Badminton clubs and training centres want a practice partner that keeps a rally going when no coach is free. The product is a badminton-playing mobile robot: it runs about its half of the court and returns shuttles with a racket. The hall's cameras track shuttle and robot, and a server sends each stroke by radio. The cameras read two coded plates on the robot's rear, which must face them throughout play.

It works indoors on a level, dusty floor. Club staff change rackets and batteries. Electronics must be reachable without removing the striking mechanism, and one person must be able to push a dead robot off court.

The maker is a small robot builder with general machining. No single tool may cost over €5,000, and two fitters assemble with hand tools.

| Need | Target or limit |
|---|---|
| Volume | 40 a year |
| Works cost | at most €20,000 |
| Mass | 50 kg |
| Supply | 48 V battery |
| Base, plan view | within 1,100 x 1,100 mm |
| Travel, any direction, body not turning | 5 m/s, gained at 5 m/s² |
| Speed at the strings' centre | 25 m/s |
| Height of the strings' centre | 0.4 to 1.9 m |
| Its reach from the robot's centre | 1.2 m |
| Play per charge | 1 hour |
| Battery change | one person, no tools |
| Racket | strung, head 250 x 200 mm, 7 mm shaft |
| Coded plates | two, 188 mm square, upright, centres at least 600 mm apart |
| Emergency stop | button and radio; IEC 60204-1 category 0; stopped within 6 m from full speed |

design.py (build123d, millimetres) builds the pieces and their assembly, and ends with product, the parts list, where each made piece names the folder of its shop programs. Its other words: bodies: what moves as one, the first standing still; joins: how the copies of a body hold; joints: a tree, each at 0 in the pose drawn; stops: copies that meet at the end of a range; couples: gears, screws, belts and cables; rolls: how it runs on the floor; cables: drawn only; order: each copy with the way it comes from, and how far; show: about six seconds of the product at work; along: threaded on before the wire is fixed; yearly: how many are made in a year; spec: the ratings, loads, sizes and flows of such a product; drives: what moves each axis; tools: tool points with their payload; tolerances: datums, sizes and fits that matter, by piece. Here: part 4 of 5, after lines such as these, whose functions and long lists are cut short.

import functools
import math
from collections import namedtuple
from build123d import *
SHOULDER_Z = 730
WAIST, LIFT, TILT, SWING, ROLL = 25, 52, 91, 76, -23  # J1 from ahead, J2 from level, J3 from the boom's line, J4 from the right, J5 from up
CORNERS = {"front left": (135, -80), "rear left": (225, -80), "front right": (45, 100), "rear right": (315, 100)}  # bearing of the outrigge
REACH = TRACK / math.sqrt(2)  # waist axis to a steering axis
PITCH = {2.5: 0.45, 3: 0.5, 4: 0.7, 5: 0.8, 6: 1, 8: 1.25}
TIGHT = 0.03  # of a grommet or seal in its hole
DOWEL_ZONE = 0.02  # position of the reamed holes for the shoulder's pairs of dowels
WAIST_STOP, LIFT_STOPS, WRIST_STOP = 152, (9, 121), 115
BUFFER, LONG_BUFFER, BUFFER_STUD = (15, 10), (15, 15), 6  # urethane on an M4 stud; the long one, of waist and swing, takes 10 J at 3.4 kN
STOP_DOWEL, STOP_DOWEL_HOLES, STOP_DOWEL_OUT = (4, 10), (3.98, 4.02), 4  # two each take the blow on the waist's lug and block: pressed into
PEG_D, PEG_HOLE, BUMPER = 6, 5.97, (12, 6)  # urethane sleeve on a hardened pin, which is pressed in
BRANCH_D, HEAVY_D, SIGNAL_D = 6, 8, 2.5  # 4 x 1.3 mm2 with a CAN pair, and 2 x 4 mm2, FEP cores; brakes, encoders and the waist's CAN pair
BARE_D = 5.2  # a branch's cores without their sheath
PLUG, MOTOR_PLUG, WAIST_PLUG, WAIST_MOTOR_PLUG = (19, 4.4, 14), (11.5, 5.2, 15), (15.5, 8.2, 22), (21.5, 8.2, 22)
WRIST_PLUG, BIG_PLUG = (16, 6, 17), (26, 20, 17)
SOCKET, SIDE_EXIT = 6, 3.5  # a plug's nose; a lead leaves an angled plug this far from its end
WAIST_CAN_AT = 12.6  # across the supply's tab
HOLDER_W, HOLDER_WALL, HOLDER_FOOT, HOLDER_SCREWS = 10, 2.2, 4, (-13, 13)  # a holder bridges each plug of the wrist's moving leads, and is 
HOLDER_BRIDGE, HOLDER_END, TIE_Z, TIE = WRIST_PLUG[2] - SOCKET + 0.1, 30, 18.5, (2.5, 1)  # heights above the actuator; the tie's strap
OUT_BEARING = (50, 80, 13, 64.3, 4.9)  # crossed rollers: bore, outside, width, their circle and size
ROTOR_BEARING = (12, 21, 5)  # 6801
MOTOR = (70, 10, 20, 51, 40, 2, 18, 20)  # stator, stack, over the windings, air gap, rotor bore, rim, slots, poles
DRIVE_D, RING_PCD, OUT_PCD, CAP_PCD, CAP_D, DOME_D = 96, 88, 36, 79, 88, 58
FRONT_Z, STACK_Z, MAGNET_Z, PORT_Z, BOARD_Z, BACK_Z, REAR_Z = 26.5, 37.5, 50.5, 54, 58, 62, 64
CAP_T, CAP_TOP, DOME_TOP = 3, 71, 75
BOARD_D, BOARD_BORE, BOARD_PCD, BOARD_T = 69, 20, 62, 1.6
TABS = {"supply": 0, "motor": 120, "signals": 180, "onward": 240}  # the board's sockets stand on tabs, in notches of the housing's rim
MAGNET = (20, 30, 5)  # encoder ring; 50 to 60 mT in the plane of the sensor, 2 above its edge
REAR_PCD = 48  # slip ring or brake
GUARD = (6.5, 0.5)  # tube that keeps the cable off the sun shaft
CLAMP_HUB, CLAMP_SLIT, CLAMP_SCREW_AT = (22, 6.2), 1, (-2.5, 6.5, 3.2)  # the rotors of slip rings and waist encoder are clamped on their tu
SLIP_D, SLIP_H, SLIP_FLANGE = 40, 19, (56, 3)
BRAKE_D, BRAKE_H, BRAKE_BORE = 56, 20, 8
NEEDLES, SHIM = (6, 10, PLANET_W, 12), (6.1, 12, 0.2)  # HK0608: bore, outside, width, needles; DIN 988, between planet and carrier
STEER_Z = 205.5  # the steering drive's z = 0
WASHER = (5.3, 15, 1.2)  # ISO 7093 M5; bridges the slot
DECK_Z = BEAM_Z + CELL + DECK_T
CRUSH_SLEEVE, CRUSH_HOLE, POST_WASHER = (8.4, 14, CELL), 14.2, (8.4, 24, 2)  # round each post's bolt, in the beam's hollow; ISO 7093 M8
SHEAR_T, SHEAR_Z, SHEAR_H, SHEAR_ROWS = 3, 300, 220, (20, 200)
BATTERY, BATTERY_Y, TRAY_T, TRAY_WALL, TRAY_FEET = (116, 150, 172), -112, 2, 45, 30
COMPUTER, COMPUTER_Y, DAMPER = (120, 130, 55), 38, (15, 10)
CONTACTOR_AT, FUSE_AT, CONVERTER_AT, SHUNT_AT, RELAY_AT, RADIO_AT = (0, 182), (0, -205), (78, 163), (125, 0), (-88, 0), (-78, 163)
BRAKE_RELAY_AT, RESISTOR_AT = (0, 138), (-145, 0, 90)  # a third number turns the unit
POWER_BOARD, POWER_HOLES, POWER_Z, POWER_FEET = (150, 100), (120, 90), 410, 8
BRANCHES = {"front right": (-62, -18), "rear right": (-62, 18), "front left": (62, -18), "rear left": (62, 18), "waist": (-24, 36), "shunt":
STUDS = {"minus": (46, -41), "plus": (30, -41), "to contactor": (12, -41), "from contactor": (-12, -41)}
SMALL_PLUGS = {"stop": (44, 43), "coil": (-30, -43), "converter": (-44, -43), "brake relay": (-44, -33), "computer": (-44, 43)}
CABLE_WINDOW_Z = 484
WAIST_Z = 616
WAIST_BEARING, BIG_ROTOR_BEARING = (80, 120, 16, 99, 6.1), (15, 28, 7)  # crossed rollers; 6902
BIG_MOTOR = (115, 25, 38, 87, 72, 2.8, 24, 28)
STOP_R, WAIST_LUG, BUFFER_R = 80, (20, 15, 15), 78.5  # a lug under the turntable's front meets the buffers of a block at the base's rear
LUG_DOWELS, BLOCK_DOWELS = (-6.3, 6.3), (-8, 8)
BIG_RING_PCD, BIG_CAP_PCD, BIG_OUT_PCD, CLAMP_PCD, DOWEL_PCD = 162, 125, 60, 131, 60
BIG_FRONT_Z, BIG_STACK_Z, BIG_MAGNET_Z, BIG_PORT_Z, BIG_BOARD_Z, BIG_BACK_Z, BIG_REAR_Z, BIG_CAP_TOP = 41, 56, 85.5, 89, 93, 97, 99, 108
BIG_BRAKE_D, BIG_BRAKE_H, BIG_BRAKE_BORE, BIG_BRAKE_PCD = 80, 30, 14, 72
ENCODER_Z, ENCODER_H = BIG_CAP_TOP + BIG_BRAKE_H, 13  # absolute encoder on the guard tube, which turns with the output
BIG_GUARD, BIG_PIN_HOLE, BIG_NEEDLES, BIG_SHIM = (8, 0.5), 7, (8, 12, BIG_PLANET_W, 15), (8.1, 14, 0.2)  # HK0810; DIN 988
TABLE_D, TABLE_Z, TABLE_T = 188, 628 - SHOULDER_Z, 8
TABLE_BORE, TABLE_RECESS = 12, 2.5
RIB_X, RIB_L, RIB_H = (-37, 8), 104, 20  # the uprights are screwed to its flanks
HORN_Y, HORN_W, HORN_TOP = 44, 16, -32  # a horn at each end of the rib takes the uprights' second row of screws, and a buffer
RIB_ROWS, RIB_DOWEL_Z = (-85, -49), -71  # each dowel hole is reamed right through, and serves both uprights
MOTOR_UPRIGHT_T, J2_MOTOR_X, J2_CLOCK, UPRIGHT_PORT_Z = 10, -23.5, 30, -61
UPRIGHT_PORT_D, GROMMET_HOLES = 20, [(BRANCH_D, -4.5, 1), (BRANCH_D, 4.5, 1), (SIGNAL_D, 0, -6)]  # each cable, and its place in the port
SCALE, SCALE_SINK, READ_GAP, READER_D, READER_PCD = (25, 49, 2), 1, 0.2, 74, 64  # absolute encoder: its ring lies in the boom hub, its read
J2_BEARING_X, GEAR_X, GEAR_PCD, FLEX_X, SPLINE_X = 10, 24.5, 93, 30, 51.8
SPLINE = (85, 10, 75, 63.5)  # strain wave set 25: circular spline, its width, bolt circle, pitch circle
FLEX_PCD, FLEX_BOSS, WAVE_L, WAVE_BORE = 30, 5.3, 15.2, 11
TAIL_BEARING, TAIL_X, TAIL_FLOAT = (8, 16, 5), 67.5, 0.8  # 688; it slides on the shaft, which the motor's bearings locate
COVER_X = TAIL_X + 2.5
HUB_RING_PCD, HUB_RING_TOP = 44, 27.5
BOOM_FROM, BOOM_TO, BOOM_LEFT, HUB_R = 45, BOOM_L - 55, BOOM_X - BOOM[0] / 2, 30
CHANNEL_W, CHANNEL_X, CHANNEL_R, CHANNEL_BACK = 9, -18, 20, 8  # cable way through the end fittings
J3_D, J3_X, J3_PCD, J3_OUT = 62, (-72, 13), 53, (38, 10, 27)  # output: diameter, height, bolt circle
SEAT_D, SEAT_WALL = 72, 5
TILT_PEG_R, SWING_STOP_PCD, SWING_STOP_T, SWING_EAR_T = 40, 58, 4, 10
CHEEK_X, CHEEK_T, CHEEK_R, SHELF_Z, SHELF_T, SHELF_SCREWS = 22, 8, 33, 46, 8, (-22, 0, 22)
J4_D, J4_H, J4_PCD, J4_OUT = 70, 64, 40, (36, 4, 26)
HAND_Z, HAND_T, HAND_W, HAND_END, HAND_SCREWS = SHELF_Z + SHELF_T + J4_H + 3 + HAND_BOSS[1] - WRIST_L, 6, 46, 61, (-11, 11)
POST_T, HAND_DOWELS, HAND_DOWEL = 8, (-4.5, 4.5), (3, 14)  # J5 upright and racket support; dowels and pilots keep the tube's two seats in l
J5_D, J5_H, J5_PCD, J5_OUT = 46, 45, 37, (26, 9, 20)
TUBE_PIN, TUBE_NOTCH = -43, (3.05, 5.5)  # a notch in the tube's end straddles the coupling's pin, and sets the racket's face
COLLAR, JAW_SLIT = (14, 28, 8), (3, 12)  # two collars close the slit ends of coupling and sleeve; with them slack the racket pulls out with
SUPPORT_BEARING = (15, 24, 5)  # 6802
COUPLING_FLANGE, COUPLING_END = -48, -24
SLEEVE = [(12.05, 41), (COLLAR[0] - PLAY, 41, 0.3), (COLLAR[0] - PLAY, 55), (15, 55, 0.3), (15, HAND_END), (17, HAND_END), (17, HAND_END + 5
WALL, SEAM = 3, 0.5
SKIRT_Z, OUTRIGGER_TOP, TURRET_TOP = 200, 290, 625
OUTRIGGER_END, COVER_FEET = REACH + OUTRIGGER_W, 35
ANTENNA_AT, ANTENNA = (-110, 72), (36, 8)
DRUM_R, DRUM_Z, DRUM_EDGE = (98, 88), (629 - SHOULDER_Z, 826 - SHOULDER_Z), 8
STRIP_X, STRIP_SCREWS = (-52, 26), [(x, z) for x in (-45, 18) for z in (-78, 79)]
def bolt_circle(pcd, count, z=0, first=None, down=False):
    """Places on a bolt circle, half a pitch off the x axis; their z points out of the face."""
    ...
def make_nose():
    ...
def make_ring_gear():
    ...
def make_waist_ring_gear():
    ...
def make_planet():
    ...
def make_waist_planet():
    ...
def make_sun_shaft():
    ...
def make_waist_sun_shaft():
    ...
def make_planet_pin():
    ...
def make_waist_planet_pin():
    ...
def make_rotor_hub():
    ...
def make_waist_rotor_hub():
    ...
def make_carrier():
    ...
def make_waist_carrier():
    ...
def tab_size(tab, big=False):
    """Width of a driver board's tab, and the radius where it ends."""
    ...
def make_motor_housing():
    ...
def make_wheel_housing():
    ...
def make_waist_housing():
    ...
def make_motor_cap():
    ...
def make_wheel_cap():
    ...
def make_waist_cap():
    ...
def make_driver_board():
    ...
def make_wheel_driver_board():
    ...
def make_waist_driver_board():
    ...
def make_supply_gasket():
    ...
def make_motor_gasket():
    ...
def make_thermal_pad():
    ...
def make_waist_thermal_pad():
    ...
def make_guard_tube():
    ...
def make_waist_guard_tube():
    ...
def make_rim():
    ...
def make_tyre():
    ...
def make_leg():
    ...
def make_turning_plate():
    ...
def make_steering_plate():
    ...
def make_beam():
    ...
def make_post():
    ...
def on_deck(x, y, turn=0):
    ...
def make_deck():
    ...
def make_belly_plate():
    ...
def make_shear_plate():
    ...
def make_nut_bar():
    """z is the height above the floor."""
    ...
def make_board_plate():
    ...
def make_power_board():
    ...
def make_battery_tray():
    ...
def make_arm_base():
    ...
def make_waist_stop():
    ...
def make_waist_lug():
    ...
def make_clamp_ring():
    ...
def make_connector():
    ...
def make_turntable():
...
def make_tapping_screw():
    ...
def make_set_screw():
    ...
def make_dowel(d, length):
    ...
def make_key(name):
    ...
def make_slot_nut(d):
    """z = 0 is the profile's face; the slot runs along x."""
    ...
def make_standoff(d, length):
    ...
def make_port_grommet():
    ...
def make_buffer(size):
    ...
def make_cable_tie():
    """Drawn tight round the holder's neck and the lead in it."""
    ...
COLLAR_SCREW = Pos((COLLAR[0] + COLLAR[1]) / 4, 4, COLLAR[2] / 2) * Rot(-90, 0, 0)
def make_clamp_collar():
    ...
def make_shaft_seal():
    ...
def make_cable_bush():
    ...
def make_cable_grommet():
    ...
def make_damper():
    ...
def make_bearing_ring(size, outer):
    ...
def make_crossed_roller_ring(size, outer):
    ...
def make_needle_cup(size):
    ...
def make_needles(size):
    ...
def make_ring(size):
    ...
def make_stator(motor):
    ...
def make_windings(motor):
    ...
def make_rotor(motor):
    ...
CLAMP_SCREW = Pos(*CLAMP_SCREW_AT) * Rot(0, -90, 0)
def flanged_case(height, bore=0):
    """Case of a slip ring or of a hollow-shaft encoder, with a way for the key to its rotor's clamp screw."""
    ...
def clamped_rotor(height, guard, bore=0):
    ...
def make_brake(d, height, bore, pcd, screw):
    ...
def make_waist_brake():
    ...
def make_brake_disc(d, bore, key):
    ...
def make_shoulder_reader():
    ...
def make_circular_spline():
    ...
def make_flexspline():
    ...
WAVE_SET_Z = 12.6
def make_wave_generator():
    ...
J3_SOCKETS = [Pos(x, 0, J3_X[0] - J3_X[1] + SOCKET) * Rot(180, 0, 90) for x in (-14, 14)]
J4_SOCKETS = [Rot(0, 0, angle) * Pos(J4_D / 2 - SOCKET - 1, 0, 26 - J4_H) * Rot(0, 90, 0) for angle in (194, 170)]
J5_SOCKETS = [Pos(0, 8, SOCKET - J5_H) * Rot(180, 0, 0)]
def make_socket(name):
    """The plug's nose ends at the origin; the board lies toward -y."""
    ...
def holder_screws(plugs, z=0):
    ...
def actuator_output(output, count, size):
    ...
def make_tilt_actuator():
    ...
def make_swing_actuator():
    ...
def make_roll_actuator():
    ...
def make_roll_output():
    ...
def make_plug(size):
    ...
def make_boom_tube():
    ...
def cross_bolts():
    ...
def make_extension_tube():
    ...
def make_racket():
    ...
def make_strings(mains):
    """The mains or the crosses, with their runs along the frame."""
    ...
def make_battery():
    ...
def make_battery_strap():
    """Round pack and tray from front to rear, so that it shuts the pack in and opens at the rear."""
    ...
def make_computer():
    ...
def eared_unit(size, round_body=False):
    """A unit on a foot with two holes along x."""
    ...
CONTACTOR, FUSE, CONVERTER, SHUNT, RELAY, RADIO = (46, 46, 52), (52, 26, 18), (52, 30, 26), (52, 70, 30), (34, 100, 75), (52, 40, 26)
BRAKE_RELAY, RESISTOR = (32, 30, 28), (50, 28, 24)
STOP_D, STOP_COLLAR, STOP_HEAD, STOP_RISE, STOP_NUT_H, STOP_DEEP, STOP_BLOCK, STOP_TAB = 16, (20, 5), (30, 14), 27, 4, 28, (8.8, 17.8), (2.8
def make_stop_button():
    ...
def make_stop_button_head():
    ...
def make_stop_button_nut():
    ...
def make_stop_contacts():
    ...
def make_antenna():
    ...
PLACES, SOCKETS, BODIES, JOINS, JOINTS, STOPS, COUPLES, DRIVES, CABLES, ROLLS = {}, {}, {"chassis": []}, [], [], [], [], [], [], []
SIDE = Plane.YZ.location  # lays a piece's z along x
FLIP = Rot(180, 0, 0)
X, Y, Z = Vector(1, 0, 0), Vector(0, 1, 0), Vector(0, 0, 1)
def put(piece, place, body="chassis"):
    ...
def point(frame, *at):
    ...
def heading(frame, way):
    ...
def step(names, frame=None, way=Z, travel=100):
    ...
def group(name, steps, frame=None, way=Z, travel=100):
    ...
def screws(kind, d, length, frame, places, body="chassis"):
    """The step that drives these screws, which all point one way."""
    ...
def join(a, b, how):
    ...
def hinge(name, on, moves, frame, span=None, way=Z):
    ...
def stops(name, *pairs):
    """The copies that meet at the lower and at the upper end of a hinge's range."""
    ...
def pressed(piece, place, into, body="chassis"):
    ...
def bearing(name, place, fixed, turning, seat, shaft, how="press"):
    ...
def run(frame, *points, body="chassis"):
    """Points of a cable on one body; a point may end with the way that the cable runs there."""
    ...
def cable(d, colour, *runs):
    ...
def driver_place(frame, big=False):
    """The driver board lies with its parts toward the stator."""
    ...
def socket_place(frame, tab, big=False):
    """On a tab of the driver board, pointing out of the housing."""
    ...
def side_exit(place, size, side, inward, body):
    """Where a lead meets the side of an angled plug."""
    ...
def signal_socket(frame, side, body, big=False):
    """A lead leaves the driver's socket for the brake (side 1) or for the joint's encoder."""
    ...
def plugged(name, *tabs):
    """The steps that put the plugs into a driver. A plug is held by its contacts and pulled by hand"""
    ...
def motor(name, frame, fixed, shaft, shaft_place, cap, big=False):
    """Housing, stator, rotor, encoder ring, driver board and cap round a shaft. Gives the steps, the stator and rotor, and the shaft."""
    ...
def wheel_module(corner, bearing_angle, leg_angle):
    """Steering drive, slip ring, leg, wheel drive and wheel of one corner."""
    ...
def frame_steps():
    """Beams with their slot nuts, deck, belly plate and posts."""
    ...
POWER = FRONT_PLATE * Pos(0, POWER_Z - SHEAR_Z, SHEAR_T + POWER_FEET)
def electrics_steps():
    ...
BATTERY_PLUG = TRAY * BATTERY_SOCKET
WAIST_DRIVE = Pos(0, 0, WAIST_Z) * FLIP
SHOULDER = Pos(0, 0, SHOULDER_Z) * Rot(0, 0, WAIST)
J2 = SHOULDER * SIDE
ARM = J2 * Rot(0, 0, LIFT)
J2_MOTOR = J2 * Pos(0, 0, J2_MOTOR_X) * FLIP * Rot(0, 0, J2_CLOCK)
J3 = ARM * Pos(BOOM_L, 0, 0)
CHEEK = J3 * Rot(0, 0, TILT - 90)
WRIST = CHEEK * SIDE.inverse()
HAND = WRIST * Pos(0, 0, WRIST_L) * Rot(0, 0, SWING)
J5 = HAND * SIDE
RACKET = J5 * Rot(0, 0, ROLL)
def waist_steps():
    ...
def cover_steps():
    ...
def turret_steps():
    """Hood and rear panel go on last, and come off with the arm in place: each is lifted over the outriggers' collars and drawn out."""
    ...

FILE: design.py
def shoulder_steps():
    hinge("shoulder", "shoulder", "boom", J2, [end - LIFT for end in LIFT_STOPS])
    hinge("shoulder rotor", "shoulder", "shoulder rotor", J2)
    table, bush = put("Turntable", SHOULDER, "shoulder"), put("Cable bush", SHOULDER * Pos(0, 0, TABLE_Z + TABLE_RECESS), "shoulder")
    join(bush, table, "press")
    lug = SHOULDER * Pos(0, STOP_R, TABLE_Z)
    fittings = [step(table), step(bush, SHOULDER, -Z, 20), step([pressed("Dowel 4x10", lug * Pos(x, 0, -STOP_DOWEL_OUT), table, "shoulder") for x in LUG_DOWELS], lug, -Z, 10),
                step(put("Waist lug", lug, "shoulder"), lug, -Z, 10), screws("Cap", 5, 20, lug, [Pos(0, 0, TABLE_T)], "shoulder"),
                step([put("Shoulder buffer", SHOULDER * place, "shoulder") for place in shoulder_buffers()], SHOULDER, Z, 10)]
    for x, way in zip(RIB_X, (-X, X)):
        fittings.append(step([pressed("Dowel 5x16", SHOULDER * Pos(x - 8, y, RIB_DOWEL_Z) * SIDE, table, "shoulder") for y in (-HORN_Y, HORN_Y)], SHOULDER, way, 10))
    stops("shoulder", ("Boom hub-1", "Shoulder buffer-2"), ("Boom hub-1", "Shoulder buffer-1"))
    steps = [*group("turntable", fittings, SHOULDER, Z, 20), screws("Button", 6, 40, SHOULDER, bolt_circle(BIG_OUT_PCD, 6, TABLE_Z + TABLE_T - 3.5), "shoulder")]
    flex, spline = put("Flexspline", ARM * Pos(0, 0, SPLINE_X), "boom"), put("Circular spline", J2 * Pos(0, 0, SPLINE_X), "shoulder")
    hub, wave = put("Boom hub", ARM, "boom"), put("Wave generator", J2 * Pos(0, 0, SPLINE_X), "shoulder rotor")
    seal, scale = pressed("Shaft seal", ARM * Pos(0, 0, BOOM_LEFT + SCALE_SINK), hub, "boom"), put("Shoulder encoder ring", ARM * Pos(0, 0, BOOM_LEFT + SCALE_SINK - SCALE[2]), "boom")
    join(scale, hub, "glue")
    gear = [step(put("Gear upright", J2, "shoulder")), step(bearing("Output bearing", J2 * Pos(0, 0, J2_BEARING_X), "shoulder", "boom", None, None), J2, Z, 25),
            step(put("Gear housing", J2, "shoulder"), J2, Z, 10), screws("Cap", 4, 20, J2, bolt_circle(GEAR_PCD, 6, RIB_X[1] + 4.5, down=True), "shoulder"),
            step(hub, J2, -Z, 35), step(seal, J2, -Z, 10), step(scale, J2, -Z, 10), step(put("Hub clamp ring", ARM, "boom"), J2, Z, 40),
            screws("Button", 3, 16, ARM, bolt_circle(HUB_RING_PCD, 8, HUB_RING_TOP, 0), "boom"), step(flex, J2, Z, 40),
            screws("Cap", 6, 20, ARM, bolt_circle(FLEX_PCD, 8, FLEX_X + FLEX_BOSS), "boom"), step(spline, J2, Z, 20)]
    steps += [*group("shoulder gear", gear, J2, Z, 130), screws("Cap", 6, 30, SHOULDER, rib_places(1, GEAR_X - RIB_X[1]), "shoulder")]

    motor_steps, by, shaft = motor("shoulder", J2_MOTOR, "shoulder", "Shoulder shaft", J2, "Motor cap")
    brake = J2_MOTOR * Pos(0, 0, CAP_TOP)
    upright, grommet = put("Motor upright", J2, "shoulder"), put("Cable grommet", J2 * Pos(0, UPRIGHT_PORT_Z, RIB_X[0] - MOTOR_UPRIGHT_T), "shoulder")
    join(grommet, upright, "press")
    motor_steps += [screws("Cap", 4, 10, J2_MOTOR, bolt_circle(CAP_PCD, 6, BACK_Z + CAP_T), "shoulder"), step(put("Brake key", J2, "shoulder rotor"), J2, X, 10),
                    step([put("Brake", brake, "shoulder"), put("Brake disc", brake * Rot(0, 0, -J2_CLOCK), "shoulder rotor")], brake, Z, 25),
                    screws("Cap", 3, 25, brake, bolt_circle(REAR_PCD, 3, BRAKE_H, 0), "shoulder"),
                    step(upright, J2, Z, 125), step(grommet, J2, -Z, 12), screws("Cap", 3, 10, J2, bolt_circle(RING_PCD, 6, RIB_X[0] - 3.2, 0), "shoulder"),
                    step(put("Shoulder encoder reader", J2 * Pos(0, 0, RIB_X[0]), "shoulder"), J2, Z, 10), screws("Button", 3, 8, J2, reader_screws(RIB_X[0] + BOARD_T), "shoulder")]
    key = {"put": [put("Wave key", J2, "shoulder rotor")], "path": [[length * v for v in heading(J2, way)] for way, length in ((X, 10), (Z, 30))]}
    # The dowels hold the uprights in line within 0.03, which the slender shaft follows with 16 N; the key goes in once the shaft is through the seal.
    steps += [*group("shoulder motor", motor_steps, J2, -Z, 130), screws("Cap", 6, 25, SHOULDER, rib_places(0, MOTOR_UPRIGHT_T), "shoulder"), key, step(wave, J2, Z, 30),
              step(put("Set screw M4x6", J2 * Pos(0, WAVE_BORE / 2 + 5.99, SPLINE_X + WAVE_SET_Z) * Rot(-90, 0, 0), "shoulder rotor"), J2, Y, 10)]
    cover = put("Gear cover", J2, "shoulder")
    steps += [*group("gear cover", [step(cover), step(bearing("Tail bearing", J2 * Pos(0, 0, TAIL_X), "shoulder", "shoulder rotor", cover, shaft), J2, -Z, 15)], J2, Z, 20),
              screws("Cap", 4, 25, J2, bolt_circle(SPLINE[2], 12, COVER_X), "shoulder"), *plugged("shoulder", "onward")]
    COUPLES.append({"follows": "shoulder rotor", "drive": "shoulder", "ratio": -80, "between": [wave, flex], "unit": True})
    DRIVES.append({"joint": "shoulder", "by": by, "rated": 45, "peak": 126, "speed": 315, "brake": True})

    boom, seat = put("Boom tube", ARM, "boom"), put("Wrist seat", J3, "boom")
    join(boom, hub, "glue")
    join(seat, boom, "glue")
    steps += [step(boom, ARM, X, 70), step(seat, ARM, X, 70), screws("Button", 4, 20, ARM, cross_bolts(), "boom")]
    for piece, side, way in (("Motor cover", "left", (-1, 0, 0.2)), ("Gear side cover", "right", X)):
        steps += [step(put(piece, SHOULDER, "shoulder"), SHOULDER, way, 130), *[screws("Button", 3, 8, SHOULDER, [place], "shoulder") for place in drum_places(DRUM_R[0] - 1, side)]]
    back = SHOULDER * strip_place()
    return steps + [step(put("Rear strip", back, "shoulder"), back, Z, 10), step([put("Tapping screw", back * Pos(x, z, WALL), "shoulder") for x, z in STRIP_SCREWS], back, Z, 15)]

J3_FACE, J4_FACE, J5_FACE = Pos(0, 0, J3_X[1]), Pos(0, 0, SHELF_Z + SHELF_T + J4_H), Pos(0, 0, -HAND_END)
J3_PLUGS = [J3 * J3_FACE * socket for socket in J3_SOCKETS]
J4_PLUGS = [WRIST * J4_FACE * socket for socket in J4_SOCKETS]
J5_PLUGS = [J5 * J5_FACE * socket for socket in J5_SOCKETS]


def wrist_steps():
    hinge("tilt", "boom", "wrist", J3, [-WRIST_STOP - TILT, WRIST_STOP - TILT])
    hinge("swing", "wrist", "hand", HAND, [-WRIST_STOP - SWING, WRIST_STOP - SWING])
    hinge("twist", "hand", "racket", J5, [-180 - ROLL, 180 - ROLL])
    j3 = [put("Tilt actuator", J3 * J3_FACE, "boom"), put("Tilt output", CHEEK * J3_FACE, "wrist")]
    j4 = [put("Swing actuator", WRIST * J4_FACE, "wrist"), put("Swing output", WRIST * J4_FACE * Rot(0, 0, SWING), "hand")]
    j5 = [put("Roll actuator", J5 * J5_FACE, "hand"), put("Roll output", RACKET * J5_FACE, "racket")]
    DRIVES.extend([{"joint": "tilt", "by": j3, "rated": 10, "peak": 30, "speed": 700}, {"joint": "swing", "by": j4, "rated": 6, "peak": 18, "speed": 1400},
                   {"joint": "twist", "by": j5, "rated": 1.2, "peak": 4, "speed": 1500}])
    stop = [step(put("Swing stop", WRIST * J4_FACE, "wrist")), *[step(put("Swing buffer", WRIST * J4_FACE * place, "wrist"), WRIST * place, Z, 10) for place in swing_buffers()]]
    wrist = [step(put("Wrist cheek", CHEEK, "wrist")), step(put("Wrist shelf", WRIST, "wrist"), WRIST, Z, 10),
             screws("Cap", 4, 12, WRIST, [Pos(CHEEK_X + CHEEK_T / 2, y, SHELF_Z + SHELF_T - 4.2) for y in SHELF_SCREWS], "wrist"),
             step(j4, WRIST, Z, 10), screws("Cap", 4, 16, WRIST, bolt_circle(J4_PCD, 4, SHELF_Z, down=True), "wrist"),
             *group("swing stop", stop, WRIST, Z, 15), screws("Button", 4, 12, WRIST * J4_FACE, bolt_circle(SWING_STOP_PCD, 6, SWING_STOP_T), "wrist")]
    boss = J3 * J3_FACE * Pos(-TILT_PEG_R, 0, SEAT_WALL)
    tilt_peg = pressed("Tilt peg", boss * Pos(0, 0, -2 * BUMPER[1]), "Wrist seat-1", "boom")
    bumpers = [pressed("Bumper", boss * Pos(0, 0, k * BUMPER[1]), tilt_peg, "boom") for k in (0, 1)]
    stops("tilt", *[("Wrist cheek-1", bumpers[1])] * 2)
    stops("swing", ("Hand plate-1", "Swing buffer-1"), ("Hand plate-1", "Swing buffer-2"))
    steps = [step(piece, J3, Z, 15) for piece in (tilt_peg, *bumpers)]
    steps += [step(j3, J3, -Z, 70), screws("Cap", 3, 12, J3, bolt_circle(J3_PCD, 6, J3_X[1] + SEAT_WALL), "boom"), *group("wrist", wrist, J3, Z, 80),
              screws("Button", 4, 16, CHEEK, bolt_circle(J3_OUT[2], 6, CHEEK_X + CHEEK_T), "wrist")]
    posts = lambda k: screws("Button", 4, 12, HAND, [Pos(HAND_POSTS[k], y, HAND_Z) * FLIP for y in HAND_SCREWS], "hand")
    coupling, support = put("Coupling", RACKET, "racket"), put("Racket support", J5, "hand")
    tube_copy, sleeve, ferrule, *strung = (put(piece, RACKET, "racket") for piece in ("Extension tube", "Bearing sleeve", "Ferrule", "Racket", "Main strings", "Cross strings"))
    pin = pressed("Dowel 3x14", RACKET * Pos(0, 7, TUBE_PIN) * Rot(90, 0, 0), coupling, "racket")
    seats = [RACKET * Pos(0, 0, z) for z in (COUPLING_END - COLLAR[2], SLEEVE[0][1])]
    collars = [put("Clamp collar", seat, "racket") for seat in seats]
    for collar, jaws in zip(collars, (coupling, sleeve)):
        join(collar, jaws, "clamp")
        join(jaws, tube_copy, "clamp")
    join(ferrule, tube_copy, "glue")
    join(strung[0], ferrule, "glue")
    roll = [step(put("Roll upright", J5, "hand")), step(j5, J5, -Z, 20), screws("Cap", 3, 12, J5, bolt_circle(J5_PCD, 4, POST_T - HAND_END), "hand"),
            *group("coupling", [step(coupling), step(pin, RACKET, Y, 20)], J5, Z, 10), screws("Cap", 2.5, 8, RACKET, bolt_circle(J5_OUT[2], 4, COUPLING_FLANGE), "racket"), step(collars[0], J5, Z, 15)]
    rings = bearing("Support bearing", J5 * Pos(0, 0, HAND_END - SUPPORT_BEARING[2]), "hand", "racket", support, sleeve)
    plate = put("Hand plate", HAND, "hand")
    dowels = [pressed("Dowel 3x14", HAND * Pos(x, y, HAND_Z), plate, "hand") for x in HAND_POSTS for y in HAND_DOWELS]
    steps += [*group("hand", [step(plate), step(dowels, HAND, Z, 10)], HAND, Z, 25),
              screws("Cap", 3, 16, HAND, bolt_circle(J4_OUT[2], 6, HAND_Z + HAND_T), "hand"), *group("roll", roll, HAND, Z, 20), posts(0),
              *group("support", [step(support), step(rings, J5, Z, 10), step(sleeve, J5, Z, 25), step(collars[1], J5, -Z, 15)], HAND, Z, 20), posts(1),
              *group("racket", [step(tube_copy), step(ferrule, J5, Z, 30), step(strung, J5, Z, 55)], J5, Z, 115), *[screws("Cap", 3, 10, seat, [COLLAR_SCREW], "racket") for seat in seats]]
    for places, body, case in ((J3_PLUGS, "boom", j3[0]), (J4_PLUGS, "wrist", j4[0]), (J5_PLUGS, "hand", j5[0])):
        steps += [step(pressed("Wrist plug", place, case, body), place, Z, 15) for place in places]
    for place, body in ((J3_PLUGS[1], "boom"), *[(plug, "wrist") for plug in J4_PLUGS], (J5_PLUGS[0], "hand")):
        holder, tie = (put(piece, place * Pos(0, 0, SOCKET), body) for piece in ("Lead holder", "Cable tie"))
        join(tie, holder, "tie")
        steps += [step(holder, place, Z, 15), screws("Cap", 2.5, 8, Location(), holder_screws([place], HOLDER_FOOT), body), {"put": [tie], "in_place": "tied"}]
    return steps


ORDER = frame_steps()
for corner_name, angles in CORNERS.items():
    ORDER += wheel_module(corner_name, *angles)
ORDER += electrics_steps() + cover_steps() + waist_steps() + shoulder_steps() + wrist_steps() + turret_steps()


# ================================================================ harness
FLOOR = Location()


def from_board(at, out=12):
    return run(POWER, (*at, BOARD_T, Z), (*at, BOARD_T + out, Z))


def to_board(at, out=12):
    return run(POWER, (*at, BOARD_T + out, -Z), (*at, BOARD_T, -Z))


def terminal(at, size, dx, way, lug=0):
    return run(on_deck(*at), (dx, 0, size[2] + 6 + lug, way))


def supply_cables():
    plug = lambda x: run(BATTERY_PLUG, (x, -BIG_PLUG[1] / 2, 12, -Y), (x, -BIG_PLUG[1] / 2 - 12, 12, -Y))
    # Both of the plug's leads come from the left of the battery, and swing aside with the plug; those of the fuse lie flat, 4 under the runners' way out.
    cable(6, "red", plug(5), run(FLOOR, (-12, -205, 380), (-34, -208, 346), (-68, -207, 306, -Z), (-46, -205, 284, X)), terminal(FUSE_AT, FUSE, -12, X, 2))
    cable(6, "black", plug(-5), run(FLOOR, (-40, -198, 375), (-66, -196, 332), (-80, -195, 300), (-112, -176, 298), (-146, -120, 320), (-154, -40, 326), (-152, 60, 330), (-120, 150, 352), (-72, 172, 369, X)),
          to_board(STUDS["minus"], 24))
    cable(6, "red", terminal(FUSE_AT, FUSE, 12, Y, 2),
          run(FLOOR, (12, -178, 277), (-16, -145, 272), (-70, -140, 272), (-116, -130, 276), (-134, -90, 288), (-136, -30, 306), (-136, 40, 312), (-132, 120, 320), (-100, 180, 345), (-56, 186, 366)), to_board(STUDS["plus"], 36))
    for stud, x in (("to contactor", -12), ("from contactor", 12)):
        cable(6, "red", from_board(STUDS[stud], 35), run(FLOOR, (x, CONTACTOR_AT[1], 342, -Z)), terminal(CONTACTOR_AT, CONTACTOR, x, -Z))
    cable(3, "grey", from_board(SMALL_PLUGS["coil"]), run(FLOOR, (36, 152, 345), (42, 178, 305, -Z), (CONTACTOR[0] / 2, CONTACTOR_AT[1], 288, -X)))
    cable(4, "red", terminal(CONTACTOR_AT, CONTACTOR, 12, -Y, 2), run(FLOOR, (12, 160, 317), (12, 142, 306)), terminal(BRAKE_RELAY_AT, BRAKE_RELAY, 12, -Z))
    cable(4, "red", terminal(BRAKE_RELAY_AT, BRAKE_RELAY, -12, -X, 2), run(FLOOR, (-60, 130, 298), (-118, 122, 298), (-144, 70, 294)), terminal(RESISTOR_AT, RESISTOR, 12, -X, 2))
    cable(4, "black", terminal(RESISTOR_AT, RESISTOR, -12, Z), run(FLOOR, (-150, 12, 310), (-152, 70, 318), (-118, 128, 340), (-72, 138, 358, X)), to_board(STUDS["minus"], 14))
    cable(3, "grey", from_board(SMALL_PLUGS["brake relay"], 20), run(FLOOR, (48, 156, 355), (44, 146, 300), (34, BRAKE_RELAY_AT[1], 278), (BRAKE_RELAY[0] / 2, BRAKE_RELAY_AT[1], 274, -X)))
    cable(3, "grey", from_board(SMALL_PLUGS["converter"]), run(FLOOR, (56, 152, 347), (66, 163, 316, -Z)), terminal(CONVERTER_AT, CONVERTER, -12, -Z))
    cable(3, "grey", terminal(CONVERTER_AT, CONVERTER, 12, Z), run(FLOOR, (83, 151, 303), (58, 135, 301), (28, 117, 291), (22, COMPUTER_Y + COMPUTER[1] / 2, 288, -Y)))
    for colour, dx in (("red", -12), ("black", 12)):
        at = (BRANCHES["shunt"][0], BRANCHES["shunt"][1] + dx / 4)
        cable(4, colour, from_board(at, 24 + dx / 4), run(FLOOR, (50, 172 + dx / 4, 400), (112, 148 + dx / 4, 348), (SHUNT_AT[0] + dx, 90, 310)), terminal(SHUNT_AT, SHUNT, dx, -Y, 2))
    cable(4, "grey", run(FLOOR, (COMPUTER[0] / 2, 30, 305, X), (82, 30, 328, Z), (60, 60, 440), (42, 98, CABLE_WINDOW_Z, Y), (42, 130, CABLE_WINDOW_Z, Y), (42, 147, 468, -Z)), to_board(SMALL_PLUGS["computer"]))
    # The leads of antenna and stop button hang in bights, so that hood and rear panel can be drawn out and unplugged.
    cable(2.5, "black", run(FLOOR, (*ANTENNA_AT, TURRET_TOP - 2 * WALL, -Z), (*ANTENNA_AT, 605, -Z), (-120, 50, 570), (-112, 0, 545), (-92, -25, 525, -Z), (-85, -40, 420, -Z), (-75, 0, 385, Y), (-65, 35, 420, Z),
                            (-50, 45, 440, X), (-36, 45, 420, -Z), (-36, 45, DECK_Z + DAMPER[1] + COMPUTER[2], -Z)))
    relay = lambda y, way: run(FLOOR, (RELAY_AT[0], y, DECK_Z + RELAY[2], way))
    cable(4, "grey", run(stop_place(), (0, 0, -STOP_DEEP, -Z), (0, 0, -STOP_DEEP - 8, -Z)), run(FLOOR, (30, -130, 545), (30, -150, 510), (-20, -140, 492), (-45, -90, 490, Y), (-55, -45, 488), (RELAY_AT[0], -30, 430, -Z)), relay(-30, -Z))
    cable(4, "grey", relay(20, Z), run(FLOOR, (-76, 40, 440), (-42, 75, CABLE_WINDOW_Z - 2), (-42, 98, CABLE_WINDOW_Z, Y), (-42, 130, CABLE_WINDOW_Z, Y), (-44, 147, 468, -Z)), to_board(SMALL_PLUGS["stop"]))
    low = 2 * SHEAR_Z + SHEAR_H - CABLE_WINDOW_Z
    for d, y, x, last, end in ((4, 32, -42, (-56, 140, 322), terminal(RADIO_AT, RADIO, 12, -Z)), (3, 44, -32, (30, 142, 325), terminal(CONVERTER_AT, CONVERTER, 12, -Z))):
        cable(d, "grey", relay(y, Z), run(FLOOR, (-68, y + 4, 354, X), (x, 80, low + 6), (x, 112, low, Y), last), end)


def corner_cables(corner, angle):
    side, beam = 1 if "right" in corner else -1, Rot(0, 0, angle)
    drive = beam * Pos(REACH, 0, STEER_Z) * Rot(0, 0, 180)
    way = [(side * 84, 156, 378), (side * 122, 150, 310)] if "front" in corner else [(side * 76, 164, 408), (side * 104, 152, 364), (side * 124, 100, 342), (side * 126, 0, 336), (side * 128, -105, 322)]
    cable(BRANCH_D, "black", from_board(BRANCHES[corner]), run(FLOOR, *way), run(beam, (228, 0, 274), (300, 0, 263, X)), run(socket_place(drive, "supply"), (0, 0, PLUG[2] + 35, -Z), (0, 0, PLUG[2], -Z)))
    cable(BARE_D, "black", side_exit(socket_place(drive, "onward"), PLUG, 1, False, "chassis"), run(drive, (20, 52, 60), (52, 18, 73, -Y), (36, 0, 78, -X), (SLIP_D / 2, 0, 81, -X)))


def arm_cables():
    cable(HEAVY_D, "black", from_board(BRANCHES["waist"]), run(FLOOR, (20, 158, 478, Z), (6, 144, 517)), run(socket_place(WAIST_DRIVE, "supply", True), (0, 0, WAIST_PLUG[2] + 20, -Z), (0, 0, WAIST_PLUG[2], -Z)))
    tab, end = driver_place(WAIST_DRIVE, True) * Rot(0, 0, TABS["supply"]), tab_size("supply", True)[1]
    cable(SIGNAL_D, "grey", from_board((BRANCHES["waist"][0] + 9, BRANCHES["waist"][1])), run(FLOOR, (9, 150, 478, Z), (-8, 140, 517)), run(tab, (end + 42, WAIST_CAN_AT, BOARD_T + 2, -X), (end, WAIST_CAN_AT, BOARD_T + 2, -X)))
    for side, radius, z in ((1, BIG_BRAKE_D / 2, BIG_CAP_TOP + 14), (-1, SLIP_D / 2, ENCODER_Z + 5)):
        cable(SIGNAL_D, "grey", signal_socket(WAIST_DRIVE, side, "chassis", True), run(WAIST_DRIVE, (side * 4, 80, BIG_BACK_Z + 9, Z), (0, 62, z, -Y), (0, radius, z, -Y)))
    outer, inner = RIB_X[0] - MOTOR_UPRIGHT_T - 3, RIB_X[0] - 1
    (_, boom_y, up), (_, feed_y, _), (_, _, down) = GROMMET_HOLES
    level = UPRIGHT_PORT_Z + up
    # The arm's cable hangs in a loop under the waist, so that half a metre of it takes the twist.
    cable(BRANCH_D, "black", from_board(BRANCHES["arm"]), run(FLOOR, (-22, 152, 465, Z), (-18, 130, CABLE_WINDOW_Z, -Y), (-12, 98, CABLE_WINDOW_Z, -Y), (-8, 70, 455, -Z), (-5, 68, 385, -Z), (0, 34, 350, -Y), (0, 0, 385, Z), (0, 0, 460, Z)),
          run(SHOULDER, (0, 0, WAIST_Z - SHOULDER_Z, Z), (0, 0, level - 18, Z), (-18, 2, level, -X), (inner, feed_y, level, -X), (outer, feed_y, level, -X), (-71, 18, level + 5), body="shoulder"),
          side_exit(socket_place(J2_MOTOR, "supply"), PLUG, -1, True, "shoulder"))
    cable(SIGNAL_D, "grey", signal_socket(J2_MOTOR, 1, "shoulder"), run(J2_MOTOR, (-57, 4, 69, Z), (-44, 0, CAP_TOP + 12, X), (-BRAKE_D / 2, 0, CAP_TOP + 12, X), body="shoulder"))
    cable(SIGNAL_D, "grey", signal_socket(J2_MOTOR, -1, "shoulder"),
          run(SHOULDER, (-76, -56, 18), (-72, -58, -20), (-68, -32, -56), (-60, -6, UPRIGHT_PORT_Z + down), (outer, 0, UPRIGHT_PORT_Z + down, X), (inner, 0, UPRIGHT_PORT_Z + down, X), (-29, 0, -56, Z),
              (RIB_X[0] + 3, 0, 3 - READER_D / 2, Z), body="shoulder"))
    depth, start, end = CHANNEL_X - 5, BOOM_FROM - CHANNEL_BACK, BOOM_TO + CHANNEL_BACK
    # A bight in the drum pays out the length that the boom needs at the top of its range.
    cable(BRANCH_D, "black", side_exit(socket_place(J2_MOTOR, "onward"), PLUG, 1, False, "shoulder"),
          run(SHOULDER, (-71, -18, level + 5), (outer, boom_y, level, X), (inner, boom_y, level, X), (-20, 16, level + 5, Y), (depth, 58, level + 2, Y), (depth, 80, level + 24, Z), body="shoulder"),
          run(ARM, (start, -CHANNEL_R - 10, depth, Y), (start, -CHANNEL_R, depth, Y), (start + CHANNEL_R, 0, depth, X), (end - CHANNEL_R, 0, depth, X), (end, -CHANNEL_R, depth, -Y), (end + 2, -48, depth - 22, -Z), (end + 6, -28, -104), body="boom"),
          run(J3_PLUGS[0], (6, 20, WRIST_PLUG[2] + 34), (0, 0, WRIST_PLUG[2], -Z), body="boom"))
    held = lambda plug, way, body, free: run(plug, *[(0, 0, z, Z * way) for z in (WRIST_PLUG[2], SOCKET + HOLDER_END - 6, SOCKET + HOLDER_END + free)][::way], body=body)
    cable(BRANCH_D, "black", held(J3_PLUGS[1], 1, "boom", 2), held(J4_PLUGS[0], -1, "wrist", 35))
    cable(BRANCH_D, "black", held(J4_PLUGS[1], 1, "wrist", 90), held(J5_PLUGS[0], -1, "hand", 30))


supply_cables()
for corner_name, angles in CORNERS.items():
    corner_cables(corner_name, angles[0])
arm_cables()


def copies(name, piece):
    return [place * piece for place in PLACES[name]]


if __name__ == "__main__":
    assembly = Compound(children=[
        *copies("Deck", make_deck()),  # Deck
        *copies("Beam", make_beam()),  # Beam
        *copies("Slot nut M8", make_slot_nut(8)),  # Slot nut M8
        *copies("Slot nut M5", make_slot_nut(5)),  # Slot nut M5
        *copies("Belly plate", make_belly_plate()),  # Belly plate
        *copies("Post", make_post()),  # Post
        *copies("Crush sleeve", make_ring(CRUSH_SLEEVE)),  # Crush sleeve
        *copies("Post washer", make_ring(POST_WASHER)),  # Post washer
        *copies("Steering plate", make_steering_plate()),  # Steering plate
        *copies("Carrier", make_carrier()),  # Carrier
        *copies("Ring gear", make_ring_gear()),  # Ring gear
        *copies("Motor housing", make_motor_housing()),  # Motor housing
        *copies("Motor cap", make_motor_cap()),  # Motor cap
        *copies("Stator", make_stator(MOTOR)),  # Stator
        *copies("Windings", make_windings(MOTOR)),  # Windings
        *copies("Sun shaft", make_sun_shaft()),  # Sun shaft
        *copies("Rotor hub", make_rotor_hub()),  # Rotor hub
        *copies("Rotor", make_rotor(MOTOR)),  # Rotor
        *copies("Encoder ring", make_ring(MAGNET)),  # Encoder ring
        *copies("Rotor bearing outer ring", make_bearing_ring(ROTOR_BEARING, outer=True)),  # Rotor bearing outer ring
        *copies("Rotor bearing inner ring", make_bearing_ring(ROTOR_BEARING, outer=False)),  # Rotor bearing inner ring
        *copies("Driver board", make_driver_board()),  # Driver board
        *copies("Thermal pad", make_thermal_pad()),  # Thermal pad
        *copies("Supply socket", make_socket("Supply")),  # Supply socket
        *copies("Supply plug", make_plug(PLUG)),  # Supply plug
        *copies("Motor socket", make_socket("Motor")),  # Motor socket
        *copies("Motor plug", make_plug(MOTOR_PLUG)),  # Motor plug
        *copies("Port grommet", make_port_grommet()),  # Port grommet
        *copies("Planet", make_planet()),  # Planet
        *copies("Planet pin", make_planet_pin()),  # Planet pin
        *copies("Planet shim", make_ring(SHIM)),  # Planet shim
        *copies("Needle cup", make_needle_cup(NEEDLES)),  # Needle cup
        *copies("Needles", make_needles(NEEDLES)),  # Needles
        *copies("Output bearing outer ring", make_crossed_roller_ring(OUT_BEARING, outer=True)),  # Output bearing outer ring
        *copies("Output bearing inner ring", make_crossed_roller_ring(OUT_BEARING, outer=False)),  # Output bearing inner ring
        *copies("Guard tube", make_guard_tube()),  # Guard tube
        *copies("Slip ring", flanged_case(SLIP_H)),  # Slip ring
        *copies("Slip ring rotor", clamped_rotor(SLIP_H, GUARD)),  # Slip ring rotor
        *copies("Leg", make_leg()),  # Leg
        *copies("Turning plate", make_turning_plate()),  # Turning plate
        *copies("Nose", make_nose()),  # Nose
        *copies("Wheel housing", make_wheel_housing()),  # Wheel housing
        *copies("Wheel driver board", make_wheel_driver_board()),  # Wheel driver board
        *copies("Supply gasket", make_supply_gasket()),  # Supply gasket
        *copies("Motor gasket", make_motor_gasket()),  # Motor gasket
        *copies("Wheel cap", make_wheel_cap()),  # Wheel cap
        *copies("Rim", make_rim()),  # Rim
        *copies("Tyre", make_tyre()),  # Tyre
        *copies("Damper", make_damper()),  # Damper
        *copies("Computer", make_computer()),  # Computer
        *copies("Contactor", eared_unit(CONTACTOR, round_body=True)),  # Contactor
        *copies("Main fuse", eared_unit(FUSE)),  # Main fuse
        *copies("Converter", eared_unit(CONVERTER)),  # Converter
        *copies("Shunt regulator", eared_unit(SHUNT)),  # Shunt regulator
        *copies("Safety relay", eared_unit(RELAY)),  # Safety relay
        *copies("Radio stop", eared_unit(RADIO)),  # Radio stop
        *copies("Brake relay", eared_unit(BRAKE_RELAY)),  # Brake relay
        *copies("Brake resistor", eared_unit(RESISTOR)),  # Brake resistor
        *copies("Battery tray", make_battery_tray()),  # Battery tray
        *copies("Standoff M4x30", make_standoff(4, TRAY_FEET)),  # Standoff M4x30
        *copies("Shear plate", make_shear_plate()),  # Shear plate
        *copies("Nut bar", make_nut_bar()),  # Nut bar
        *copies("Standoff M5x35", make_standoff(5, COVER_FEET)),  # Standoff M5x35
        *copies("Board plate", make_board_plate()),  # Board plate
        *copies("Standoff M5x80", make_standoff(5, 80)),  # Standoff M5x80
        *copies("Standoff M5x110", make_standoff(5, 110)),  # Standoff M5x110
        *copies("Standoff M3x8", make_standoff(3, POWER_FEET)),  # Standoff M3x8
        *copies("Power board", make_power_board()),  # Power board
        *copies("Battery", make_battery()),  # Battery
        *copies("Battery strap", make_battery_strap()),  # Battery strap
        *copies("Battery plug", make_plug(BIG_PLUG)),  # Battery plug
        *copies("Waist carrier", make_waist_carrier()),  # Waist carrier
        *copies("Waist ring gear", make_waist_ring_gear()),  # Waist ring gear
        *copies("Waist housing", make_waist_housing()),  # Waist housing
        *copies("Waist cap", make_waist_cap()),  # Waist cap
        *copies("Waist stator", make_stator(BIG_MOTOR)),  # Waist stator
        *copies("Waist windings", make_windings(BIG_MOTOR)),  # Waist windings
        *copies("Waist sun shaft", make_waist_sun_shaft()),  # Waist sun shaft
        *copies("Waist rotor hub", make_waist_rotor_hub()),  # Waist rotor hub
        *copies("Waist rotor", make_rotor(BIG_MOTOR)),  # Waist rotor
        *copies("Waist rotor bearing outer ring", make_bearing_ring(BIG_ROTOR_BEARING, outer=True)),  # Waist rotor bearing outer ring
        *copies("Waist rotor bearing inner ring", make_bearing_ring(BIG_ROTOR_BEARING, outer=False)),  # Waist rotor bearing inner ring
        *copies("Waist planet", make_waist_planet()),  # Waist planet
        *copies("Waist planet pin", make_waist_planet_pin()),  # Waist planet pin
        *copies("Waist planet shim", make_ring(BIG_SHIM)),  # Waist planet shim
        *copies("Waist needle cup", make_needle_cup(BIG_NEEDLES)),  # Waist needle cup
        *copies("Waist needles", make_needles(BIG_NEEDLES)),  # Waist needles
        *copies("Waist guard tube", make_waist_guard_tube()),  # Waist guard tube
        *copies("Waist driver board", make_waist_driver_board()),  # Waist driver board
        *copies("Waist thermal pad", make_waist_thermal_pad()),  # Waist thermal pad
        *copies("Waist supply socket", make_socket("Waist supply")),  # Waist supply socket
        *copies("Waist supply plug", make_plug(WAIST_PLUG)),  # Waist supply plug
        *copies("Waist motor socket", make_socket("Waist motor")),  # Waist motor socket
        *copies("Waist motor plug", make_plug(WAIST_MOTOR_PLUG)),  # Waist motor plug
        *copies("Waist brake", make_waist_brake()),  # Waist brake
        *copies("Waist brake disc", make_brake_disc(BIG_BRAKE_D, BIG_BRAKE_BORE, "waist")),  # Waist brake disc
        *copies("Waist brake key", make_key("waist")),  # Waist brake key
        *copies("Waist encoder", flanged_case(ENCODER_H, BIG_GUARD[0])),  # Waist encoder
        *copies("Waist encoder rotor", clamped_rotor(ENCODER_H, BIG_GUARD, BIG_GUARD[0] - 2 * BIG_GUARD[1])),  # Waist encoder rotor
        *copies("Waist stop", make_waist_stop()),  # Waist stop
        *copies("Waist buffer", make_buffer(LONG_BUFFER)),  # Waist buffer
        *copies("Waist lug", make_waist_lug()),  # Waist lug
        *copies("Connector", make_connector()),  # Connector
        *copies("Dowel 5x16", make_dowel(5, 16)),  # Dowel 5x16
        *copies("Dowel 4x10", make_dowel(*STOP_DOWEL)),  # Dowel 4x10
        *copies("Arm base", make_arm_base()),  # Arm base
        *copies("Waist bearing outer ring", make_crossed_roller_ring(WAIST_BEARING, outer=True)),  # Waist bearing outer ring
        *copies("Waist bearing inner ring", make_crossed_roller_ring(WAIST_BEARING, outer=False)),  # Waist bearing inner ring
        *copies("Clamp ring", make_clamp_ring()),  # Clamp ring
        *copies("Right skirt", make_right_skirt()),  # Right skirt
        *copies("Left skirt", make_left_skirt()),  # Left skirt
        *copies("Outrigger cover", make_outrigger_cover()),  # Outrigger cover
        *copies("Steering knob", make_steering_knob()),  # Steering knob
        *copies("Washer", make_ring(WASHER)),  # Washer
        *copies("Marker mount", make_marker_mount()),  # Marker mount
        *copies("Marker plate", make_marker_plate()),  # Marker plate
        *copies("Hood", make_hood()),  # Hood
        *copies("Rear panel", make_rear_panel()),  # Rear panel
        *copies("Band", make_band()),  # Band
        *copies("Left band foot", make_left_band_foot()),  # Left band foot
        *copies("Right band foot", make_right_band_foot()),  # Right band foot
        *copies("Left grip", make_left_grip()),  # Left grip
        *copies("Right grip", make_right_grip()),  # Right grip
        *copies("Stop button", make_stop_button()),  # Stop button
        *copies("Stop button head", make_stop_button_head()),  # Stop button head
        *copies("Stop contacts", make_stop_contacts()),  # Stop contacts
        *copies("Stop button nut", make_stop_button_nut()),  # Stop button nut
        *copies("Antenna", make_antenna()),  # Antenna
        *copies("Turntable", make_turntable()),  # Turntable
        *copies("Cable bush", make_cable_bush()),  # Cable bush
        *copies("Flexspline", make_flexspline()),  # Flexspline
        *copies("Circular spline", make_circular_spline()),  # Circular spline
        *copies("Boom hub", make_boom_hub()),  # Boom hub
        *copies("Wave generator", make_wave_generator()),  # Wave generator
        *copies("Shaft seal", make_shaft_seal()),  # Shaft seal
        *copies("Shoulder buffer", make_buffer(BUFFER)),  # Shoulder buffer
        *copies("Shoulder encoder ring", make_ring(SCALE)),  # Shoulder encoder ring
        *copies("Shoulder encoder reader", make_shoulder_reader()),  # Shoulder encoder reader
        *copies("Gear upright", make_gear_upright()),  # Gear upright
        *copies("Gear housing", make_gear_housing()),  # Gear housing
        *copies("Hub clamp ring", make_hub_clamp_ring()),  # Hub clamp ring
        *copies("Shoulder shaft", make_shoulder_shaft()),  # Shoulder shaft
        *copies("Motor upright", make_motor_upright()),  # Motor upright
        *copies("Cable grommet", make_cable_grommet()),  # Cable grommet
        *copies("Brake key", make_key("brake")),  # Brake key
        *copies("Brake", make_brake(BRAKE_D, BRAKE_H, BRAKE_BORE, REAR_PCD, 3)),  # Brake
        *copies("Brake disc", make_brake_disc(BRAKE_D, BRAKE_BORE, "brake")),  # Brake disc
        *copies("Wave key", make_key("wave")),  # Wave key
        *copies("Gear cover", make_gear_cover()),  # Gear cover
        *copies("Tail bearing outer ring", make_bearing_ring(TAIL_BEARING, outer=True)),  # Tail bearing outer ring
        *copies("Tail bearing inner ring", make_bearing_ring(TAIL_BEARING, outer=False)),  # Tail bearing inner ring
        *copies("Boom tube", make_boom_tube()),  # Boom tube
        *copies("Wrist seat", make_wrist_seat()),  # Wrist seat
        *copies("Motor cover", make_motor_cover()),  # Motor cover
        *copies("Gear side cover", make_gear_side_cover()),  # Gear side cover
        *copies("Rear strip", make_rear_strip()),  # Rear strip
        *copies("Tilt actuator", make_tilt_actuator()),  # Tilt actuator
        *copies("Tilt output", actuator_output(J3_OUT, 6, 4)),  # Tilt output
        *copies("Swing actuator", make_swing_actuator()),  # Swing actuator
        *copies("Swing output", actuator_output(J4_OUT, 6, 3)),  # Swing output
        *copies("Roll actuator", make_roll_actuator()),  # Roll actuator
        *copies("Roll output", make_roll_output()),  # Roll output
        *copies("Wrist cheek", make_wrist_cheek()),  # Wrist cheek
        *copies("Wrist shelf", make_wrist_shelf()),  # Wrist shelf
        *copies("Coupling", make_coupling()),  # Coupling
        *copies("Racket support", make_racket_support()),  # Racket support
        *copies("Roll upright", make_roll_upright()),  # Roll upright
        *copies("Extension tube", make_extension_tube()),  # Extension tube
        *copies("Bearing sleeve", make_bearing_sleeve()),  # Bearing sleeve
        *copies("Ferrule", make_ferrule()),  # Ferrule
        *copies("Racket", make_racket()),  # Racket
        *copies("Main strings", make_strings(mains=True)),  # Main strings
        *copies("Cross strings", make_strings(mains=False)),  # Cross strings
        *copies("Dowel 3x14", make_dowel(*HAND_DOWEL)),  # Dowel 3x14
        *copies("Support bearing outer ring", make_bearing_ring(SUPPORT_BEARING, outer=True)),  # Support bearing outer ring
        *copies("Support bearing inner ring", make_bearing_ring(SUPPORT_BEARING, outer=False)),  # Support bearing inner ring
        *copies("Hand plate", make_hand_plate()),  # Hand plate
        *copies("Swing stop", make_swing_stop()),  # Swing stop
        *copies("Tilt peg", make_dowel(PEG_D, 4 * BUMPER[1])),  # Tilt peg
        *copies("Swing buffer", make_buffer(LONG_BUFFER)),  # Swing buffer
        *copies("Bumper", make_ring((PEG_D - TIGHT, *BUMPER))),  # Bumper
        *copies("Clamp collar", make_clamp_collar()),  # Clamp collar
        *copies("Wrist plug", make_plug(WRIST_PLUG)),  # Wrist plug
        *copies("Lead holder", make_lead_holder()),  # Lead holder
        *copies("Cable tie", make_cable_tie()),  # Cable tie
        *copies("Button screw M2.5x6", make_button_screw(2.5, 6)),  # Button screw M2.5x6
        *copies("Button screw M3x16", make_button_screw(3, 16)),  # Button screw M3x16
        *copies("Button screw M3x8", make_button_screw(3, 8)),  # Button screw M3x8
        *copies("Button screw M4x12", make_button_screw(4, 12)),  # Button screw M4x12
        *copies("Button screw M4x16", make_button_screw(4, 16)),  # Button screw M4x16
        *copies("Button screw M4x20", make_button_screw(4, 20)),  # Button screw M4x20
        *copies("Button screw M4x8", make_button_screw(4, 8)),  # Button screw M4x8
        *copies("Button screw M5x10", make_button_screw(5, 10)),  # Button screw M5x10

        *copies("Button screw M5x12", make_button_screw(5, 12)),  # Button screw M5x12
        *copies("Button screw M5x16", make_button_screw(5, 16)),  # Button screw M5x16
        *copies("Button screw M5x20", make_button_screw(5, 20)),  # Button screw M5x20
        *copies("Button screw M6x40", make_button_screw(6, 40)),  # Button screw M6x40
        *copies("Button screw M8x12", make_button_screw(8, 12)),  # Button screw M8x12
        *copies("Button screw M8x16", make_button_screw(8, 16)),  # Button screw M8x16
        *copies("Button screw M8x20", make_button_screw(8, 20)),  # Button screw M8x20
        *copies("Cap screw M2.5x8", make_cap_screw(2.5, 8)),  # Cap screw M2.5x8
        *copies("Cap screw M3x10", make_cap_screw(3, 10)),  # Cap screw M3x10
        *copies("Cap screw M3x12", make_cap_screw(3, 12)),  # Cap screw M3x12
        *copies("Cap screw M3x16", make_cap_screw(3, 16)),  # Cap screw M3x16
        *copies("Cap screw M3x25", make_cap_screw(3, 25)),  # Cap screw M3x25
        *copies("Cap screw M3x6", make_cap_screw(3, 6)),  # Cap screw M3x6
        *copies("Cap screw M3x8", make_cap_screw(3, 8)),  # Cap screw M3x8
        *copies("Cap screw M4x10", make_cap_screw(4, 10)),  # Cap screw M4x10
        *copies("Cap screw M4x12", make_cap_screw(4, 12)),  # Cap screw M4x12
        *copies("Cap screw M4x16", make_cap_screw(4, 16)),  # Cap screw M4x16
        *copies("Cap screw M4x20", make_cap_screw(4, 20)),  # Cap screw M4x20
        *copies("Cap screw M4x25", make_cap_screw(4, 25)),  # Cap screw M4x25
        *copies("Cap screw M4x40", make_cap_screw(4, 40)),  # Cap screw M4x40
        *copies("Cap screw M4x8", make_cap_screw(4, 8)),  # Cap screw M4x8
        *copies("Cap screw M5x16", make_cap_screw(5, 16)),  # Cap screw M5x16
        *copies("Cap screw M5x20", make_cap_screw(5, 20)),  # Cap screw M5x20
        *copies("Cap screw M6x20", make_cap_screw(6, 20)),  # Cap screw M6x20
        *copies("Cap screw M6x25", make_cap_screw(6, 25)),  # Cap screw M6x25
        *copies("Cap screw M6x30", make_cap_screw(6, 30)),  # Cap screw M6x30
        *copies("Cap screw M8x35", make_cap_screw(8, 35)),  # Cap screw M8x35
        *copies("Cap screw M8x70", make_cap_screw(8, 70)),  # Cap screw M8x70
        *copies("Set screw M4x6", make_set_screw()),  # Set screw M4x6
        *copies("Tapping screw", make_tapping_screw()),  # Tapping screw
    ])


def dowelled(d, places):
    return {"features": [{"at": point(place, 0, 0, -1), "d": d, "size": "H7", "position": DOWEL_ZONE} for place in places]}


def made(material, finish, *names):
    return {name: {"folder": name.lower().replace(" ", "_"), "material": material, "finish": finish} for name in names}


def bought(what, material, finish, grams, **more):
    return {"bought": what, "material": material, "finish": finish, "grams": grams, **more}


def thread(d, places, depth, male=False, pitch=None):
    return [{"male": male, "d": d, "pitch": pitch or PITCH[d], "from": point(place, 0, 0, 0), "to": point(place, 0, 0, -depth)} for place in places]


def rings(name, what, grams=None):
    return {f"{name} {ring} ring": bought(what, "bearing steel", "ground steel", grams[k]) if grams else {"bought": what} for k, ring in enumerate(("outer", "inner"))}


SMALL_MOTOR = "frameless torque motor 70 x 10, bore 40, 0.75 N m, 2.1 N m peak, 48 V, 4200 rpm winding, 8.6 A"
WAIST_MOTOR = "frameless torque motor 115 x 25, bore 72, 4.3 N m, 12 N m peak, 48 V, 1800 rpm winding, 21 A"
HK0608, HK0810 = "drawn cup needle bearing HK0608, 6 x 10 x 8", "drawn cup needle bearing HK0810, 8 x 12 x 10"
WAVE_SET = "strain wave reducer, cup component set 25, 80 to 1, 63 N m"
SLIP_RING = "slip ring with absolute CAN encoder and clamp hub, 4 x 15 A and 2 x 2 A"
HOLDING_BRAKE = "spring-applied brake 1 N m, 48 V 8 W, bore 8, 56 x 20, with flange"
WAIST_BRAKE = "spring-applied brake 6 N m, 48 V 14 W, bore 14, 80 x 30, with flange, closes within 35 ms"
WAIST_ENCODER = "hollow-shaft absolute encoder 40 x 13, clamp hub of bore 8, inductive, 14 bit, SSI, 3.3 V"
SHOULDER_ENCODER = "absolute magnetic encoder, axial ring 49 x 25 x 2 and reader, 19 bit, SSI, 3.3 V"
TILT_UNIT = "servo actuator 62 x 85 with strain wave reducer 50 to 1, driver and two encoders, 48 V, 10 N m, 30 N m peak"
SWING_UNIT = "servo actuator 70 x 64 with cycloidal reducer 15 to 1, driver and two encoders, 48 V, 6 N m, 18 N m peak"
ROLL_UNIT = "servo actuator 46 x 45 with planetary reducer 10 to 1, driver and two encoders, 48 V, 1.2 N m, 4 N m peak"
STOP_UNIT = "emergency stop button 16 mm, 30 mm head, twist release, 2 NC"
RACKET_UNIT = "badminton racket, strung, without its handle"
CLAMP_THREAD = thread(2.5, [CLAMP_SCREW * Pos(0, 0, CLAMP_SCREW_AT[0] - CLAMP_SLIT / 2)], 7)
BLACK, BRIGHT, SHELL = "black anodised", "aluminium", "#26282b paint"

product = {
    "name": "Badminton robot",
    "yearly": 40,
    "pieces": {
        **made("aluminium 6063-T6", BRIGHT, "Beam", "Post"),
        **made("aluminium 5052-H32", BRIGHT, "Deck", "Belly plate", "Shear plate", "Board plate"),
        **made("aluminium 5052-H32", BLACK, "Battery tray"),
        **made("aluminium 5052-H32", "white paint", "Marker plate"),
        **made("aluminium 6061-T6", BLACK, "Steering plate", "Turning plate", "Leg", "Rim", "Nose", "Motor housing", "Wheel housing", "Waist housing", "Arm base", "Turntable", "Motor upright", "Gear upright", "Gear housing"),
        **made("aluminium 6061-T6", BRIGHT, "Motor cap", "Wheel cap", "Waist cap", "Clamp ring", "Gear cover"),
        **made("aluminium 7075-T6", BLACK, "Boom hub", "Wrist seat", "Wrist shelf", "Roll upright", "Coupling", "Ferrule"),
        **made("aluminium 7075-T6", BRIGHT, "Rotor hub", "Waist rotor hub", "Carrier", "Waist carrier", "Connector", "Hub clamp ring", "Wrist cheek", "Hand plate", "Racket support", "Bearing sleeve"),
        **made("aluminium 7075-T6", BLACK, "Waist stop", "Waist lug", "Swing stop"),
        **made("alloy steel 42CrMo4", "steel", "Ring gear", "Waist ring gear", "Shoulder shaft"),
        **made("case-hardening steel 16MnCr5", "steel", "Planet", "Waist planet", "Sun shaft", "Waist sun shaft"),
        **made("bearing steel 100Cr6", "steel", "Planet pin", "Waist planet pin"),
        **made("stainless steel 304", "stainless steel", "Guard tube", "Waist guard tube"),
        **made("mild steel S235", "zinc steel", "Nut bar"),
        **made("foam", "black rubber", "Supply gasket", "Motor gasket"),  # closed-cell EPDM
        **made("rubber NR", "#303234 rubber", "Tyre"),
        **made("silicone", "grey rubber", "Thermal pad", "Waist thermal pad"),  # ceramic-filled, on glass cloth
        **made("ABS", SHELL, "Outrigger cover"),
        **made("PA12", SHELL, "Hood", "Rear panel", "Left grip", "Right grip", "Right skirt", "Left skirt", "Steering knob", "Marker mount", "Motor cover", "Gear side cover"),
        **made("PA12", "black paint", "Rear strip", "Lead holder"),
        **made("PA12", "#a9d4f5 paint", "Band", "Left band foot", "Right band foot"),
        **made("FR4", "green", "Driver board", "Wheel driver board", "Waist driver board", "Power board"),
        "Stator": bought(SMALL_MOTOR, "laminated silicon steel", "steel", 89),
        "Windings": bought(SMALL_MOTOR, "copper, potted", "copper", 103),
        "Rotor": bought(SMALL_MOTOR, "steel ring with neodymium magnets", "nickel", 72),
        "Waist stator": bought(WAIST_MOTOR, "laminated silicon steel", "steel", 549),
        "Waist windings": bought(WAIST_MOTOR, "copper, potted", "copper", 370),
        "Waist rotor": bought(WAIST_MOTOR, "steel ring with neodymium magnets", "nickel", 367),
        "Encoder ring": bought("neodymium ring magnet 30 x 20 x 5, N42SH, magnetised across", "sintered neodymium", "nickel", 15),
        "Waist encoder": bought(WAIST_ENCODER, "aluminium", "black paint", 40),
        "Waist encoder rotor": bought(WAIST_ENCODER, "aluminium", BRIGHT, 6, threads=CLAMP_THREAD),
        "Shoulder encoder ring": bought(SHOULDER_ENCODER, "stainless steel with a magnetised face", "black steel", 15),
        "Shoulder encoder reader": bought(SHOULDER_ENCODER, "FR4", "green", 7),
        "Planet shim": bought("shim ring 6 x 12 x 0.2, steel, DIN 988", "spring steel", "bright steel", 0.13),
        "Waist planet shim": bought("shim ring 8 x 14 x 0.2, steel, DIN 988", "spring steel", "bright steel", 0.16),
        "Needle cup": bought(HK0608, "case-hardened sheet steel", "bright steel", 1.16),
        "Needles": bought(HK0608, "bearing steel 100Cr6 needles in a steel cage", "bright steel", 0.95),
        "Waist needle cup": bought(HK0810, "case-hardened sheet steel", "bright steel", 1.65),
        "Waist needles": bought(HK0810, "bearing steel 100Cr6 needles in a steel cage", "bright steel", 1.35),
        **rings("Output bearing", "crossed roller bearing 50 x 80 x 13, split outer ring, sealed, 20.9 kN", (156.8, 113.2)),
        **rings("Waist bearing", "crossed roller bearing 80 x 120 x 16, split outer ring, sealed, 42.1 kN", (402.4, 297.6)),
        **rings("Rotor bearing", "BEARING 6801"),
        **rings("Waist rotor bearing", "BEARING 6902"),
        **rings("Tail bearing", "BEARING 688"),
        **rings("Support bearing", "BEARING 6802"),
        "Circular spline": bought(WAVE_SET, "cast iron", "grey steel", 210),
        "Flexspline": bought(WAVE_SET, "alloy steel", "bright steel", 84),
        "Wave generator": bought(WAVE_SET, "bearing steel", "bright steel", 126, threads=thread(4, [Pos(0, 12.5, WAVE_SET_Z) * Rot(-90, 0, 0)], 7)),
        "Brake": bought(HOLDING_BRAKE, "mild steel S235", "zinc steel", 230),
        "Brake disc": bought(HOLDING_BRAKE, "steel hub with linings", "black steel", 25),
        "Waist brake": bought(WAIST_BRAKE, "mild steel S235", "zinc steel", 805, threads=thread(3, bolt_circle(REAR_PCD, 3, BIG_BRAKE_H, 0), 7)),
        "Waist brake disc": bought(WAIST_BRAKE, "steel hub with linings", "black steel", 55),
        "Slip ring": bought(SLIP_RING, "aluminium", "black paint", 58),
